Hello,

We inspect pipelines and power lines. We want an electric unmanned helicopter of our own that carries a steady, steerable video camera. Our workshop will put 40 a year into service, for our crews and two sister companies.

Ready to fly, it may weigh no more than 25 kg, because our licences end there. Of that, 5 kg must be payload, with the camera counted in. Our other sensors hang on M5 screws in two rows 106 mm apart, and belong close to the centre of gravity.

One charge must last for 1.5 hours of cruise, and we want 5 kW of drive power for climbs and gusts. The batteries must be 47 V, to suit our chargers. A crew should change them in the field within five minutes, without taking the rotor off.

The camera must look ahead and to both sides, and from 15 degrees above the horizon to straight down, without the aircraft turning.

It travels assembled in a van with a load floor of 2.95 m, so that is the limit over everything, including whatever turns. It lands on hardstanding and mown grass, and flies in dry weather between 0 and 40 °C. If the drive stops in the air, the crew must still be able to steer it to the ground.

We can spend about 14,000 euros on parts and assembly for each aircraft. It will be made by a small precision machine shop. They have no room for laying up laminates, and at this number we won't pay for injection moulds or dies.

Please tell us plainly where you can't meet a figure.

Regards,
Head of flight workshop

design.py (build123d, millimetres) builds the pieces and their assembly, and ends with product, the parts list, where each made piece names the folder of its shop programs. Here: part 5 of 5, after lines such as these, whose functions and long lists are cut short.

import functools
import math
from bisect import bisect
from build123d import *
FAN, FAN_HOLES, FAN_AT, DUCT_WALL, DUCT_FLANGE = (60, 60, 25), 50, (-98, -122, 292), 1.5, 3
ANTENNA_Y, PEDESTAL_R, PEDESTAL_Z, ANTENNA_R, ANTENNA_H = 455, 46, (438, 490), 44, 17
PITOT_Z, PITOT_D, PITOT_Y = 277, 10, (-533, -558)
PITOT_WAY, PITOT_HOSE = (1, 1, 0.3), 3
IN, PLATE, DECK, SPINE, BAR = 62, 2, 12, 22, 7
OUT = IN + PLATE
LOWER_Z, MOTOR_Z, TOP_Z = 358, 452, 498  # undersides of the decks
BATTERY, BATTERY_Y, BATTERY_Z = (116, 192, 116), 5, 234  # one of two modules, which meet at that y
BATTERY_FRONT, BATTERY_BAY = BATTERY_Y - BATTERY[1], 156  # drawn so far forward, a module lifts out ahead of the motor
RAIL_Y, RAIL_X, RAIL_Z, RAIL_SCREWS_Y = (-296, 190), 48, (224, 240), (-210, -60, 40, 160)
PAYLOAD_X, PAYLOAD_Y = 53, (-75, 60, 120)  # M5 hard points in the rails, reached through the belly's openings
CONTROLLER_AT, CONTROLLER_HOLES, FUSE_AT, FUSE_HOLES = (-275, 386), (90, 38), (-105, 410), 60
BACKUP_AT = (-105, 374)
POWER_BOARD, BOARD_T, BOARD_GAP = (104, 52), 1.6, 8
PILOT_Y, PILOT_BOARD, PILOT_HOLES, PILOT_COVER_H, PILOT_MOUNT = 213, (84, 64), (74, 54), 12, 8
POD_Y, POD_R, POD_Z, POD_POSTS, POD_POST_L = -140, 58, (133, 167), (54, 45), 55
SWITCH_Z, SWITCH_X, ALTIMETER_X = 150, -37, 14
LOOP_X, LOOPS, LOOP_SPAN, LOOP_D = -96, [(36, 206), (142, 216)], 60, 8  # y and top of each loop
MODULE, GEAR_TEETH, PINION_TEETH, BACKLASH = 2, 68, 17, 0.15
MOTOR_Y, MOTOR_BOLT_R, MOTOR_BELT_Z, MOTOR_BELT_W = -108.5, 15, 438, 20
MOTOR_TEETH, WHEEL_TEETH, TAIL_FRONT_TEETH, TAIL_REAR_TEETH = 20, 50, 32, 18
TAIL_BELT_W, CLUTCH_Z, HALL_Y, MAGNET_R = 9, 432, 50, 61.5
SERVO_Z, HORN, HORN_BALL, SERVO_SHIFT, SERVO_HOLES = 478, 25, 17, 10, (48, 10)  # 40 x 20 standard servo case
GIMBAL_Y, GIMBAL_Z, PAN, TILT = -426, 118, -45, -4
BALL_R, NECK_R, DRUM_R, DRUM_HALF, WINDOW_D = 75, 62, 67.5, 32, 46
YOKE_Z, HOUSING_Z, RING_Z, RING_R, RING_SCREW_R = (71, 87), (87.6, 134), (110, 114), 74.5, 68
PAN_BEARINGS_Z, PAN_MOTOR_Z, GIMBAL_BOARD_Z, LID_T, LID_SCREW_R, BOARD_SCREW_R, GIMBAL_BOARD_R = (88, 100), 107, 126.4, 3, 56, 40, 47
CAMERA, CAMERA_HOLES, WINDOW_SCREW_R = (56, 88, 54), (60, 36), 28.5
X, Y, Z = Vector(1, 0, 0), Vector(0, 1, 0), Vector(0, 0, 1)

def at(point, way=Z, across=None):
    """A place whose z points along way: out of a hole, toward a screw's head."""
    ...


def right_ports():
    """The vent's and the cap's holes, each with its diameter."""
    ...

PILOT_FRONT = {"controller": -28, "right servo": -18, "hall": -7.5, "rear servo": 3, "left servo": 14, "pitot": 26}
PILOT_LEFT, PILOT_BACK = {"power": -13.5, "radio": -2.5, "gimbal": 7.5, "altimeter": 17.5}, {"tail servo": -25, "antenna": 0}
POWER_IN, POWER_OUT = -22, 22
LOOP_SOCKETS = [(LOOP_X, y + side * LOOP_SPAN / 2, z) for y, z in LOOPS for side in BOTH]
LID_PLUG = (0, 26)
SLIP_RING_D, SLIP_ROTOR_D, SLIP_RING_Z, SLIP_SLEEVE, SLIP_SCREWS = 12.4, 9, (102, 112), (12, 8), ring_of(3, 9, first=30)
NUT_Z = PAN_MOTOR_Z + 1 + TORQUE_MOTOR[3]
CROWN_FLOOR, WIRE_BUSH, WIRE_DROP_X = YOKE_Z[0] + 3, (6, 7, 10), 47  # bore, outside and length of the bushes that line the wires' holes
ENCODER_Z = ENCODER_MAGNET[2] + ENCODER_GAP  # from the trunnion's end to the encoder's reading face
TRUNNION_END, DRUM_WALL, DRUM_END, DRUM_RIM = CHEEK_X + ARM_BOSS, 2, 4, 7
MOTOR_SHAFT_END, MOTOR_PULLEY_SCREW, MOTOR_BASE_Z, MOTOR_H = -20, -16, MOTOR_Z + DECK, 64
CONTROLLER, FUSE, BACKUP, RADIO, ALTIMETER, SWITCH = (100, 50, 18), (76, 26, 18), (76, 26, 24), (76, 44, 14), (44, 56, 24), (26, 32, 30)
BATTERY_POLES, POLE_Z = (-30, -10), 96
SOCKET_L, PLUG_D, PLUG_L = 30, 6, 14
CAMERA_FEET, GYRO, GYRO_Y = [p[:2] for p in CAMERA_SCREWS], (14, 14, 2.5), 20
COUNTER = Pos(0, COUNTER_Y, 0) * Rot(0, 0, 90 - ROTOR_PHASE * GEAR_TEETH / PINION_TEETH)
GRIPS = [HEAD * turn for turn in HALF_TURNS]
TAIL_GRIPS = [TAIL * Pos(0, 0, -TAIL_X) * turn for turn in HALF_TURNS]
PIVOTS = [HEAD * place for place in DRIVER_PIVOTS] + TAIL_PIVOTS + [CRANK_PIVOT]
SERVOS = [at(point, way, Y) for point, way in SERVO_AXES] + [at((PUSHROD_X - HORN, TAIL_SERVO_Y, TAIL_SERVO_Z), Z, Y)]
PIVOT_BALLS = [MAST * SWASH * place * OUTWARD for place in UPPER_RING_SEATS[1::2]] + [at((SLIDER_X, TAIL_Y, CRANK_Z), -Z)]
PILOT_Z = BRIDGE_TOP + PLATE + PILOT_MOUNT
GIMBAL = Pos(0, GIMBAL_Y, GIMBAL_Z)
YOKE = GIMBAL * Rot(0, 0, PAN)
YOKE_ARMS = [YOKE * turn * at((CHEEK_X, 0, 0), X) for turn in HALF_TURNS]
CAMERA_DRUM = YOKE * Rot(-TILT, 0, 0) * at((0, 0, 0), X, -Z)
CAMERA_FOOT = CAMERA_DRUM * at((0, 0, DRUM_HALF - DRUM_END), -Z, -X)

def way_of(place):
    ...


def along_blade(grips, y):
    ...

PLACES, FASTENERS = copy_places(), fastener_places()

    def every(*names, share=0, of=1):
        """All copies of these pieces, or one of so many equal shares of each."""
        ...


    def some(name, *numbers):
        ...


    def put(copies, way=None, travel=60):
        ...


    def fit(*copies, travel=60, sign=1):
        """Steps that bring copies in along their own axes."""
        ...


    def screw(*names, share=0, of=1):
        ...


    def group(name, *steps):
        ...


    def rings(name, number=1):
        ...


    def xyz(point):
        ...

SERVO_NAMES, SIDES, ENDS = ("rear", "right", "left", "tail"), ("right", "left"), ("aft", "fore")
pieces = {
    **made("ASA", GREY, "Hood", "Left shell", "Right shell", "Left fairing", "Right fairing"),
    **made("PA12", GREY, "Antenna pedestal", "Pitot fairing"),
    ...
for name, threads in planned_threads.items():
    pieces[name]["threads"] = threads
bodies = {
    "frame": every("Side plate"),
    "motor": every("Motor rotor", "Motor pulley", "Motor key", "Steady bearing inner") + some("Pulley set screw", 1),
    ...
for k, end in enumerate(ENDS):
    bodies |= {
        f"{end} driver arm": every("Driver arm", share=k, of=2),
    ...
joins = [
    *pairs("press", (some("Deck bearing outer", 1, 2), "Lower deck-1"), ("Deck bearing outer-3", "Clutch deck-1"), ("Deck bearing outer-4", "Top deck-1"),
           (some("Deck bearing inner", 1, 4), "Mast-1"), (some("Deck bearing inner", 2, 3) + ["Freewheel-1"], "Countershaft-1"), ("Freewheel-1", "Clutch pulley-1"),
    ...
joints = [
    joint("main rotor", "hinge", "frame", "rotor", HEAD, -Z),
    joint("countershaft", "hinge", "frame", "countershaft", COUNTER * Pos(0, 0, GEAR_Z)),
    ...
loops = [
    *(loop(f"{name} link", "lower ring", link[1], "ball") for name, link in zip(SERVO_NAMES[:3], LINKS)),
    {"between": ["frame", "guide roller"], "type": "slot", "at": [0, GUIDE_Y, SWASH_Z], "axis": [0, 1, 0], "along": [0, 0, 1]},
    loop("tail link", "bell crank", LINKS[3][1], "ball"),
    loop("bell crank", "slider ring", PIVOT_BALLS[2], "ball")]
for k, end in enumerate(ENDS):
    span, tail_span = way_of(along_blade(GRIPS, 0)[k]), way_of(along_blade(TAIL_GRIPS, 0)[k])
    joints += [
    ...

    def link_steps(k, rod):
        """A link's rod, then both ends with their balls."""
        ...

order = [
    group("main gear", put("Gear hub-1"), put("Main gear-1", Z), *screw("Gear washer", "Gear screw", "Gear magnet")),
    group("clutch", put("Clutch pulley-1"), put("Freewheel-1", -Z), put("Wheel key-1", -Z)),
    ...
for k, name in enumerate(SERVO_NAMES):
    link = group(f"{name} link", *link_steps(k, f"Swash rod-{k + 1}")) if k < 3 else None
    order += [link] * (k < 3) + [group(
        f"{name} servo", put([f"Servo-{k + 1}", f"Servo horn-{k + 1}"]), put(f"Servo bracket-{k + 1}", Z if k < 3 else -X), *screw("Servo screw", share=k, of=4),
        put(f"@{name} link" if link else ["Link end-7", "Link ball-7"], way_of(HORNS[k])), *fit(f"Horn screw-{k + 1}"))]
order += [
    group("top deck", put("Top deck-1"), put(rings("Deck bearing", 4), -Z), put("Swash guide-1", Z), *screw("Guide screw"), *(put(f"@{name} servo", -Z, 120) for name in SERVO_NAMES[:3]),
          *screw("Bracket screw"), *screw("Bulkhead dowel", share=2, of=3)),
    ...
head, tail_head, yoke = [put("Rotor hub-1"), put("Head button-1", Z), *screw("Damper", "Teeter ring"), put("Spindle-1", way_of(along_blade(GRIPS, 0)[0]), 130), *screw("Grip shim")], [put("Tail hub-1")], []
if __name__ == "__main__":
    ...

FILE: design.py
    for k, end in enumerate(ENDS):
        span, tail_span, lead = way_of(along_blade(GRIPS, 0)[k]), way_of(along_blade(TAIL_GRIPS, 0)[k]), way_of(PIVOTS[k])
        order += [
            group(f"{end} grip", put(f"Blade grip-{k + 1}"), put(rings("Grip bearing", 2 * k + 1), -span), put(rings("Grip bearing", 2 * k + 2), span, 80),
                  put(every("Thrust seat", "Thrust washer", share=k, of=2), span, 80), put(f"Pitch arm-{k + 1}", lead), *screw("Arm screw", share=k, of=2)),
            group(f"{end} driver", put(f"Driver link-{k + 1}"), put([f"Pivot race-{k + 1}", f"Pivot ball-{k + 1}"], span), put(f"Driver arm-{k + 1}", Z), *fit(f"Driver pin-{k + 1}")),
            group(f"{end} pitch link", *link_steps(4 + k, f"Pitch rod-{k + 1}")),
            group(f"{end} blade", put(f"Main blade-{k + 1}"), put(f"Balance bar-{k + 1}", -Z), put(f"Root bush-{k + 1}", Z), *screw("Blade spacer", "Root rivet", share=k, of=2)),
            group(f"{end} tail blade", put(f"Tail blade-{k + 1}"), *screw("Tail root bush", "Tail blade spacer", "Tail root rivet", share=k, of=2)),
            group(f"{end} tail grip", put(f"Tail grip-{k + 1}"), put(rings("Stub bearing", 2 * k + 1), tail_span), put(rings("Stub bearing", 2 * k + 2), tail_span),
                  put(f"Stub shim-{k + 1}", tail_span), put(every("Tail thrust seat", "Tail thrust washer", share=k, of=2), tail_span)),
            group(f"{SIDES[1 - k]} yoke arm", put(f"Yoke arm-{k + 1}"), put(rings("Gimbal bearing", k + 3), way_of(YOKE_ARMS[k]))),
            group(f"{SIDES[k]} shell", put(f"{SIDES[k].title()} shell-1"), *fit(*some("Hood tab", k + 1, k + 3), sign=-1), *fit(*some("Hood insert", k + 1, k + 3), sign=-1))]
        head += [put(f"@{end} grip", span), *screw("Spindle washer", "Spindle bolt", share=k, of=2)]
        tail_head += [put(f"@{end} tail grip", tail_span), *screw("Stub washer", "Stub screw", share=k, of=2)]
        yoke += [put(f"@{SIDES[1 - k]} yoke arm", way_of(YOKE_ARMS[k]))]
    look, tilt_axis = way_of(CAMERA_DRUM * at((0, 0, 0), -Y)), way_of(CAMERA_DRUM)
    order += [
        group("upper ring", put("Upper ring-1"), put(every("Swash race", "Swash ball"), Z), *(put(f"@{end} driver", way_of(place)) for end, place in zip(ENDS, PIVOT_BALLS)),
              *fit(*some("Ring screw", 3, 4))),
        group("swashplate", put("Lower ring-1"), put(rings("Swash bearing"), Z), put("@upper ring", Z)),
        group("head", *head), group("tail head", *tail_head),
        group("camera", put("Camera drum-1"), put("Window frame-1", -tilt_axis, 70), *screw("Window screw"), put("Window-1", look), put("Camera-1", -tilt_axis, 70), *screw("Camera screw"),
              put("Camera gyro-1", -tilt_axis), put("Drum lid-1", -tilt_axis), *screw("Drum screw", "Tilt stop pin")),
        group("yoke", put("@camera"), *yoke, *fit("Gimbal stator-2"), *fit("Gimbal rotor-2", "Encoder magnet-2"), put("Tilt encoder-1", -tilt_axis)),
        group("pan housing", put("Pan housing-1"), put(rings("Gimbal bearing", 1), -Z), put("Pan spacer-1", Z), put(rings("Gimbal bearing", 2), Z), put("Gimbal stator-1", Z), put("Gimbal ring-1", -Z),
              *screw("Gimbal ring screw", "Gimbal mount")),
        group("pan lid", put("Pan lid-1"), put(every("Gimbal board spacer"), -Z), put("Gimbal board-1", -Z), *screw("Gimbal board screw")),
        # The pan bearings are pressed on while the crown lies flat on the anvil; the yoke is screwed to it afterwards, through the housing's floor
        group("pan axis", put("Yoke crown-1"), put("Slip ring sleeve-1", Z), *fit(*some("Wire bush", 1, 2), travel=20), put("@pan housing", Z), put("Gimbal rotor-1", Z), put("Pan nut-1", Z),
              put("Encoder magnet-1", Z), *fit(*some("Wire bush", 3, 4), travel=20, sign=-1)),
        group("gimbal", put("@yoke"), put("@pan axis", Z), *screw("Yoke screw"), put("@pan lid", Z), *screw("Lid screw"),
              put(every("Slip ring body", "Slip ring rotor"), Z), *screw("Slip ring screw"), put("Cheek cover-1", tilt_axis), put("Cheek cover-2", -tilt_axis), *screw("Cheek screw"),
              put("Gimbal tray-1", Z), *screw("Mount screw")),
        put("Lower deck-1"), put(rings("Deck bearing", 1), Z), put(rings("Deck bearing", 2), Z), put("Hall sensor-1", Z), *screw("Sensor screw"), *screw("Bulkhead dowel", share=0, of=3),
        put("@main gear", Z), put("Mast-1", Z), *fit("Cross bolt-1"), *fit("Cross nut-1"), put("Countershaft-1", Z, 280),
        # The endless tail belt goes on with both pulleys in its loop; clamps, boom and tail case slide on over it, and sliding the boom tensions it
        put("@tail belt", Z, 230), *fit("Pulley set screw-2"),
        put("Clutch key-1", way_of(COUNTER * at((0, 0, 0), X)), 20), put("@clutch", Z, 220), put("Clutch spacer-1", Z, 200), put("Motor belt-1", Z, 220), put("@clutch deck", Z, 220),
        put("Lift sleeve-1", Z, 230), put("@top deck", Z, 180), put("Bulkhead-1", Y, 1100), *screw("Bulkhead screw"),
        put("@left side", X, 120), *screw("Deck screw", share=1, of=2), put("@boom clamps", Y, 1100), *screw("Bridge screw", share=1, of=2),
        put("@right side", -X, 200), *screw("Deck screw", "Bridge screw", share=0, of=2), *screw("Post screw", share=1, of=2),
        {"put": ["@motor deck"], "path": [[0, 30, 0], [0, 0, 150]]}, put("@motor steady", -Z, 30), *screw("Steady screw", "Tension screw"), put("@cooling", -X, 120), *screw("Inlet screw"),
        put("@boom", Y, 1100), put("@tail case", Y, 120), *screw("Case screw"), put("Tail shaft-1", -X), *fit("Pulley set screw-3"), *screw("Shaft washer", "Shaft screw"),
        put("Pushrod-1", Y, 1000), put(["Link end-8", "Link ball-8"], Y, 80), *fit("Horn screw-5"),
        *screw("Arch screw", share=1, of=2), *(put(f"@{side} gear", way_of(PLACES["Strut"][k]), 100) for k, side in enumerate(SIDES)), *screw("Strut screw"),
        put("Frame post-4", -Y), *screw("Nose post screw"),
        put(every("Pod spacer"), -Z), put("@pod", -Z, 170), *screw("Pod screw"), put("@gimbal", -Z, 300), *screw("Tray screw", "Tray nut"),
        put("@swashplate", Z, 110), put("Guide roller-1", Z), put("Guide pin-1", Y), *screw("Swash screw"), put("@head", Z, 110), *fit("Cross bolt-2"), *fit("Cross nut-2"), *fit(*some("Pivot bush", 1, 2)), *fit(*some("Pivot screw", 1, 2)),
        *(put(f"@{end} pitch link", way_of(PIVOTS[k])) for k, end in enumerate(ENDS)), *fit(*some("Ring screw", 1, 2)), *screw("Arm ball screw"),
        put("Left fairing-1", X, 200), put("Right fairing-1", -X, 200), put("Antenna pedestal-1", Z), put("Antenna-1", Z), *screw("Fin spacer"), put("Fin-1", X), *screw("Fin screw"),
        put("@slider", -X), *screw("Slider screw"), put("@tail head", -X), *screw("Hub set screw"), *fit(*every("Tail link"), sign=-1), *fit(*some("Pivot bush", 3, 4, 5, 6)),
        *fit(*some("Pivot screw", 3, 4, 5, 6)), *(put(f"@{end} tail blade", way_of(place)) for end, place in zip(ENDS, along_blade(TAIL_GRIPS, 0))), *screw("Tail blade bolt"), *fit(*every("Tail blade nut"), travel=25),
        *screw("Shell stud"), put("@right shell", -X, 220), put("@left shell", X, 220), *screw("Shell screw", "Dome nut"),
        group("nose tab", put("Nose tab-1"), *fit("Hood insert-5")), {"put": ["@nose tab"], "path": [[0, 20, 0], [0, 0, 150]]},
        put("Shell cap-1", way_of(right_ports()[1][0])), put("Pitot fairing-1", (0, -1, -1)), put("Pitot probe-1", -Y), put(every("Arming loop"), -Z),
        # The battery is changed with only the hood and the latch off, its leads unplugged and the rotor turned crosswise
        *({"put": [f"Battery-{k + 1}"], "path": [[0, -BATTERY_BAY - k * BATTERY[1], 0], [0, 0, 330]]} for k in (1, 0)),
        {"put": ["@latch"], "path": [[0, -20, 0], [0, 0, 330]]}, *fit(*every("Latch screw"), travel=330)]
    for k, end in enumerate(ENDS):
        span = way_of(along_blade(GRIPS, 0)[k])
        order += [put(f"@{end} blade", span), *screw("Blade bolt", "Blade nut", share=k, of=2)]
    order += [{"put": ["Hood-1"], "path": [[0, -3, 25], [0, 0, 20], [0, -700, 0]]}, *screw("Hood screw")]

    def cable(d, colour, *points, on="frame", frame=Pos(), last=None):
        """Runs straight between the points, and bends round each at 3.2 diameters."""
        points = [(frame * Pos(p)).position for p in points]
        ways = [(b - a).normalized() for a, b in zip(points, points[1:])]
        through = [[on, xyz(points[0]), xyz(ways[0])]]
        for corner, before, after in zip(points[1:], ways, ways[1:]):
            lead = 3.2 * d * math.tan(math.radians(before.get_angle(after)) / 2)
            through += [[on, xyz(corner - before * lead), xyz(before)], [on, xyz(corner + after * lead), xyz(after)]]
        return {"d": d, "finish": f"{colour} rubber", "through": through + [[last or on, xyz(points[-1]), xyz(ways[-1])]]}

    # Heights and planes in which the harness runs
    PLUG_Z, POLE_Y, POLES_Z, LEFT, RIGHT, BOARD_X = PILOT_Z + 4.5, BATTERY_FRONT - 9, BATTERY_Z + POLE_Z, OUT + 8, -OUT - 9, OUT + BOARD_GAP + 6
    (BOARD_Y, BOARD_Z), (PLUS, MINUS), LUG_Z, LEAD_Z, PLUG_Y = CONTROLLER_AT, BATTERY_POLES, POD_Z[1] - 22, MOTOR_BASE_Z + 3.5, GIMBAL_Y + LID_PLUG[1]
    CONTROLLER_TOP, SOCKET_TOPS = BOARD_Z + CONTROLLER[1] / 2, [(x, y, z + SOCKET_L) for x, y, z in LOOP_SOCKETS]

    def front_plug(name, y):
        return (PILOT_FRONT[name], PILOT_Y - PILOT_BOARD[1] / 2, PLUG_Z), (PILOT_FRONT[name], y, PLUG_Z)

    def left_plug(name, x, z):
        y = PILOT_Y + PILOT_LEFT[name]
        return (PILOT_BOARD[0] / 2, y, PLUG_Z), (x, y, PLUG_Z), (x, y, z)

    def into_servo(k, run):
        return [(SERVOS[k] * Pos(SERVO_SHIFT + 20 + out, 0, -26)).position for out in (run, 0)]

    def down_the_yoke(side, y):
        return (side, y, SLIP_RING_Z[0]), (side, y, CROWN_FLOOR + 7.3), (side * WIRE_DROP_X, y, CROWN_FLOOR + 7.3), (side * WIRE_DROP_X, y, 44)

    # Each small black or grey lead is a sleeved cable of several cores. Plugs, and ties to the posts, are left out
    # 47 V, 141 A peak, in 16 mm2 with silicone insulation for 180 degrees: two battery modules in parallel > 150 A fuse > master switch > front arming loop > speed controller > three leads of 12 mm2 > motor.
    # The switch, or pulling that loop, stops the rotor and leaves the controls alive. The speed controller feeds the fan, 12 V, 0.5 A.
    # 47 V, 5 A: battery > 10 A fuse, beside the motor's and not behind it > rear arming loop > power board, which has a fuse of its own and three 12 V, 5 A converters.
    # Rails A and B pass through the backup supply, which holds each above 11 V from its own cells, for ten minutes of autorotation and landing.
    # 12 V rail A: autopilot board > left and right servo, 2.5 A each when stalled. 12 V rail B: the same for rear and tail servo. The 5 V converter draws 0.3 A through diodes from the higher rail.
    # 12 V rail C: radio, 0.5 A; gimbal board > pan motor, and through the slip ring tilt motor, 1.5 A each, and camera, 0.4 A.
    # 5 V, 1 A from the autopilot board: Hall sensor, altimeter, antenna. The autopilot's serial ports: speed controller, radio, altimeter, antenna, gimbal board; the antenna's compass is on its I2C bus.
    # The gimbal board reads the pan magnet itself, and the tilt encoder and the camera's gyro through the slip ring. There are no brakes.
    # Video and the camera's commands: Ethernet, two pairs, camera > slip ring > radio.
    cables = [
        cable(8, "red", (PLUS, POLE_Y, POLES_Z), (PLUS, -226, POLES_Z), (-20, -226, FUSE_AT[1]), (RIGHT, -176, FUSE_AT[1]), (RIGHT, FUSE_AT[0] - FUSE[0] / 2, FUSE_AT[1])),
        cable(8, "red", (RIGHT, -90, FUSE_AT[1] - FUSE[1] / 2), (RIGHT, -90, 366), (RIGHT + 0.5, -208, 366), (RIGHT + 0.5, -208, 262), (-85, -246, 203), (-30, POD_Y - 26, 203),
              (-30, POD_Y - 26, LUG_Z)),
        cable(8, "red", (-30, POD_Y + 26, LUG_Z), (-30, POD_Y + 26, 203), (-30, -50, 203), (LOOP_X, -50, 203), (LOOP_X, -22, 231), (LOOP_X, SOCKET_TOPS[0][1] - 5, 231)),
        cable(8, "red", SOCKET_TOPS[1], (*SOCKET_TOPS[1][:2], 264), (-85, 10, 264), (-85, 10, 384), (-85, -172, 384), (RIGHT, -205, 388), (RIGHT, BOARD_Y + CONTROLLER[0] / 2, 388)),
        cable(8, "black", (MINUS, POLE_Y, POLES_Z), (MINUS, BOARD_Y, POLES_Z), (MINUS - 28, BOARD_Y, 295), (RIGHT - 4, BOARD_Y, 295), (RIGHT - 4, BOARD_Y, BOARD_Z - CONTROLLER[1] / 2)),
        *(cable(7, "black", (RIGHT, -270 - 8 * k, CONTROLLER_TOP), (-80 - 7.5 * k, -270 - 8 * k, LEAD_Z), (-80 - 7.5 * k, MOTOR_Y + 7.5 * k, LEAD_Z), (-35, MOTOR_Y + 7.5 * k, LEAD_Z))
          for k in (-1, 0, 1)),
        cable(2.5, "black", (RIGHT, -242, BOARD_Z - CONTROLLER[1] / 2), (RIGHT, -242, 304), (-92, -222, 304), (-92, FAN_AT[1] - FAN[1] / 2, 304)),
        cable(3, "red", (RIGHT, FUSE_AT[0] + FUSE[0] / 2, FUSE_AT[1]), (RIGHT, -50, FUSE_AT[1]), (-106, -18, FUSE_AT[1]), (-106, -18, 241), (-114, SOCKET_TOPS[2][1], 241),
              (LOOP_X - 5, SOCKET_TOPS[2][1], 241)),
        cable(3, "red", SOCKET_TOPS[3], (*SOCKET_TOPS[3][:2], 262), (-114, 140, 262), (-114, -30, 262), (-114, -30, 207), (BOARD_X, -30, 207), (BOARD_X, -30, 250),
              (BOARD_X, BOARD_Y + POWER_IN - 2, 250), (BOARD_X, BOARD_Y + POWER_IN - 2, BOARD_Z - POWER_BOARD[1] / 2)),
        cable(3, "black", (MINUS + 7, POLE_Y + 4, POLES_Z), (25, POLE_Y + 4, POLES_Z), (25, -270, 290), (BOARD_X, -270, 290), (BOARD_X, BOARD_Y + POWER_IN + 2, 330),
              (BOARD_X, BOARD_Y + POWER_IN + 2, BOARD_Z - POWER_BOARD[1] / 2)),
        cable(5, "grey", (BOARD_X, BOARD_Y + POWER_OUT, BOARD_Z + POWER_BOARD[1] / 2), (BOARD_X, BOARD_Y + POWER_OUT, 432), (88, -205, 432), (88, -195, BACKUP_AT[1]), (BOARD_X, -165, BACKUP_AT[1]),
              (BOARD_X, BACKUP_AT[0] - BACKUP[0] / 2, BACKUP_AT[1])),
        cable(5, "grey", *left_plug("power", 82, BACKUP_AT[1]), (82, BACKUP_AT[0] + BACKUP[0] / 2, BACKUP_AT[1])),
        cable(3.5, "blue", (4, GIMBAL_Y - 2, GIMBAL_Z + HOUSING_Z[1] + LID_T + 2), (4, GIMBAL_Y - 2, 328), (30, -380, 328), (96, -380, 328), (96, -182, 332), (96, -182, 420), (LEFT, -160, 420),
              (LEFT, FUSE_AT[0] - RADIO[0] / 2, 420)),
        cable(3, "grey", (BOARD_X, BOARD_Y + POWER_BOARD[0] / 2, BOARD_Z), (BOARD_X, -190, BOARD_Z), (LEFT, -170, FUSE_AT[1]), (LEFT, FUSE_AT[0] - RADIO[0] / 2, FUSE_AT[1])),
        cable(3, "grey", (BOARD_X, BOARD_Y - POWER_BOARD[0] / 2, BOARD_Z), (BOARD_X, -362, BOARD_Z), (BOARD_X, -362, 346), (20, -362, 346), (-4, PLUG_Y, 346), (-4, PLUG_Y, GIMBAL_Z + 132)),
        cable(3, "black", *left_plug("radio", LEFT, FUSE_AT[1]), (LEFT, FUSE_AT[0] + RADIO[0] / 2, FUSE_AT[1])),
        cable(3, "black", *left_plug("gimbal", LEFT, 338), (LEFT, -372, 338), (30, -372, 338), (4, PLUG_Y, 338), (4, PLUG_Y, GIMBAL_Z + 132)),
        cable(3, "black", *left_plug("altimeter", LEFT, 275), (LEFT, POD_Y, 275), (LEFT, POD_Y, 182), (47, POD_Y, 182), (47, POD_Y, 155), (ALTIMETER_X + ALTIMETER[0] / 2, POD_Y, 155)),
        cable(3, "black", *front_plug("controller", 168), (RIGHT, 168, PLUG_Z), (RIGHT, 168, 442), (RIGHT, -236, 442), (RIGHT, -236, CONTROLLER_TOP)),
        cable(2.5, "black", *front_plug("hall", 140), (-36, 140, PLUG_Z), (-36, 140, LOWER_Z + DECK + 2.5), (-36, MAGNET_R, LOWER_Z + DECK + 2.5), (-5, MAGNET_R, LOWER_Z + DECK + 2.5)),
        cable(3, "black", *front_plug("rear servo", 140), *into_servo(0, 33)),
        cable(3, "black", *front_plug("right servo", 155), *into_servo(1, 126)),
        cable(3, "black", *front_plug("left servo", 155), *into_servo(2, 126)),
        cable(3, "black", (PILOT_BACK["tail servo"], PILOT_Y + PILOT_BOARD[1] / 2, PLUG_Z), (PILOT_BACK["tail servo"], 274, PLUG_Z), *into_servo(3, 16)),
        cable(3, "black", (PILOT_BACK["antenna"], PILOT_Y + PILOT_BOARD[1] / 2, PLUG_Z), (0, 270, PLUG_Z), (3, 310, 458), (3, ANTENNA_Y, 458), (3, ANTENNA_Y, PEDESTAL_Z[1])),
        cable(PITOT_HOSE, "white", *front_plug("pitot", 168), (LEFT, 168, PLUG_Z), (LEFT, 168, 440), (LEFT, -335, 440), (LEFT, -420, 352), Vector(0, PITOT_Y[0], PITOT_Z) + Vector(PITOT_WAY) * LEFT,
              (0, PITOT_Y[0], PITOT_Z)),
        cable(1.5, "black", (33, 0, GIMBAL_BOARD_Z - 2.4), (21, 0, GIMBAL_BOARD_Z - 2.4), (21, 0, NUT_Z), frame=GIMBAL),
        cable(2.5, "black", (0, 0, HOUSING_Z[1] + LID_T + 2), (0, 0, 150), (0, LID_PLUG[1] - 2.5, 150), (0, LID_PLUG[1] - 2.5, 132), frame=GIMBAL),
        cable(1.5, "black", *down_the_yoke(1, 0), (57, 0, 34), (57, 0, 21), (TRUNNION_END, 0, 21), on="yoke", frame=YOKE),
        cable(1.5, "black", *down_the_yoke(-1, 1), (-60, 1, 34), (-60, 1, 18), (-TRUNNION_END - ENCODER_Z - 1, 1, 18), on="yoke", frame=YOKE),
        cable(1.5, "black", (0, 5, CAMERA[2] + 0.9), (0, GYRO_Y - GYRO[1] / 2, CAMERA[2] + 0.9), on="camera", frame=CAMERA_FOOT),
        cable(2, "black", *down_the_yoke(-1, -1), (-64, -1, 30), (-64, -1, 0), (DRUM_HALF - DRUM_END - CAMERA[2] - 1, 0, 0), on="yoke", frame=YOKE, last="camera")]

    product = {
        "name": "UVH-EL electric unmanned helicopter", "yearly": 40, "balances": True,
        "pieces": pieces, "bodies": bodies, "joins": joins, "joints": joints, "loops": loops,
        "bends": [[damper, "Spindle-1"] for damper in every("Damper")],
        # At 1000 rpm the rotor lifts 25 kg with 6 degrees of pitch on 21 N m. The tail then turns at 7110 rpm, and gives up to 47 N, of which a hover takes 18 and full power 34
        # The motor then needs 39 V in a hover and 42 V at full power, which the battery gives down to 3.0 and 3.25 V a cell. The main gear runs in plastics grease
        "couples": [{"follows": "countershaft", "drive": "main rotor", "ratio": GEAR_TEETH / PINION_TEETH, "between": ["Countershaft-1", "Main gear-1"]},
                    {"follows": "motor", "drive": "countershaft", "between": ["Motor pulley-1", "Clutch pulley-1"], "belt": "Motor belt-1"},
                    {"follows": "tail rotor", "drive": "countershaft", "ratio": TAIL_FRONT_TEETH / TAIL_REAR_TEETH, "between": ["Rear pulley-1", "Front pulley-1"], "belt": "Tail belt-1"}],
        "drives": [{"joint": "main rotor", "by": every("Motor stator", "Motor rotor"), "rated": 36, "peak": 48, "speed": 6000},
                   *({"joint": f"{name} servo", "by": [f"Servo-{k + 1}", f"Servo horn-{k + 1}"], "rated": 2.5, "peak": 5, "speed": 500} for k, name in enumerate(SERVO_NAMES)),
                   *({"joint": name, "by": [f"Gimbal stator-{k + 1}", f"Gimbal rotor-{k + 1}"], "rated": 0.15, "peak": 0.3, "speed": 120} for k, name in enumerate(("gimbal pan", "gimbal tilt")))],
        # The camera ball is part of the payload and of the trim. The rest hangs on the rails' hard points, under the mast
        "tools": [{"on": "Left rail-1", "at": [0, sum(PAYLOAD_Y[:2]) / 2, RAIL_Z[0]], "payload_kg": 5}],
        "cables": cables, "order": order,
        "show": [{"move": {"gimbal pan": -PAN, "gimbal tilt": -60, "rear servo": 15, "right servo": 15, "left servo": 15, "tail servo": 15, "teeter": 0.1}, "seconds": 1.5},
                 {"move": {"main rotor": 360, "gimbal pan": 120, "rear servo": 24, "right servo": 8, "left servo": 8, "teeter": 0.3}, "seconds": 2, "steady": True},
                 {"move": {"main rotor": 1080, "gimbal pan": 0, "gimbal tilt": 0, "rear servo": 0, "right servo": 0, "left servo": 0, "tail servo": 0, "teeter": 0}, "seconds": 2.5, "steady": True}],
        # The mass is the estimated tally with camera and harness; the budget is 21.5 kg. The hours are those of a cruise at 800 rpm
        "spec": {"grams": 24500, "volts": 47, "watts": 5000, "run_hours": 1.5}}
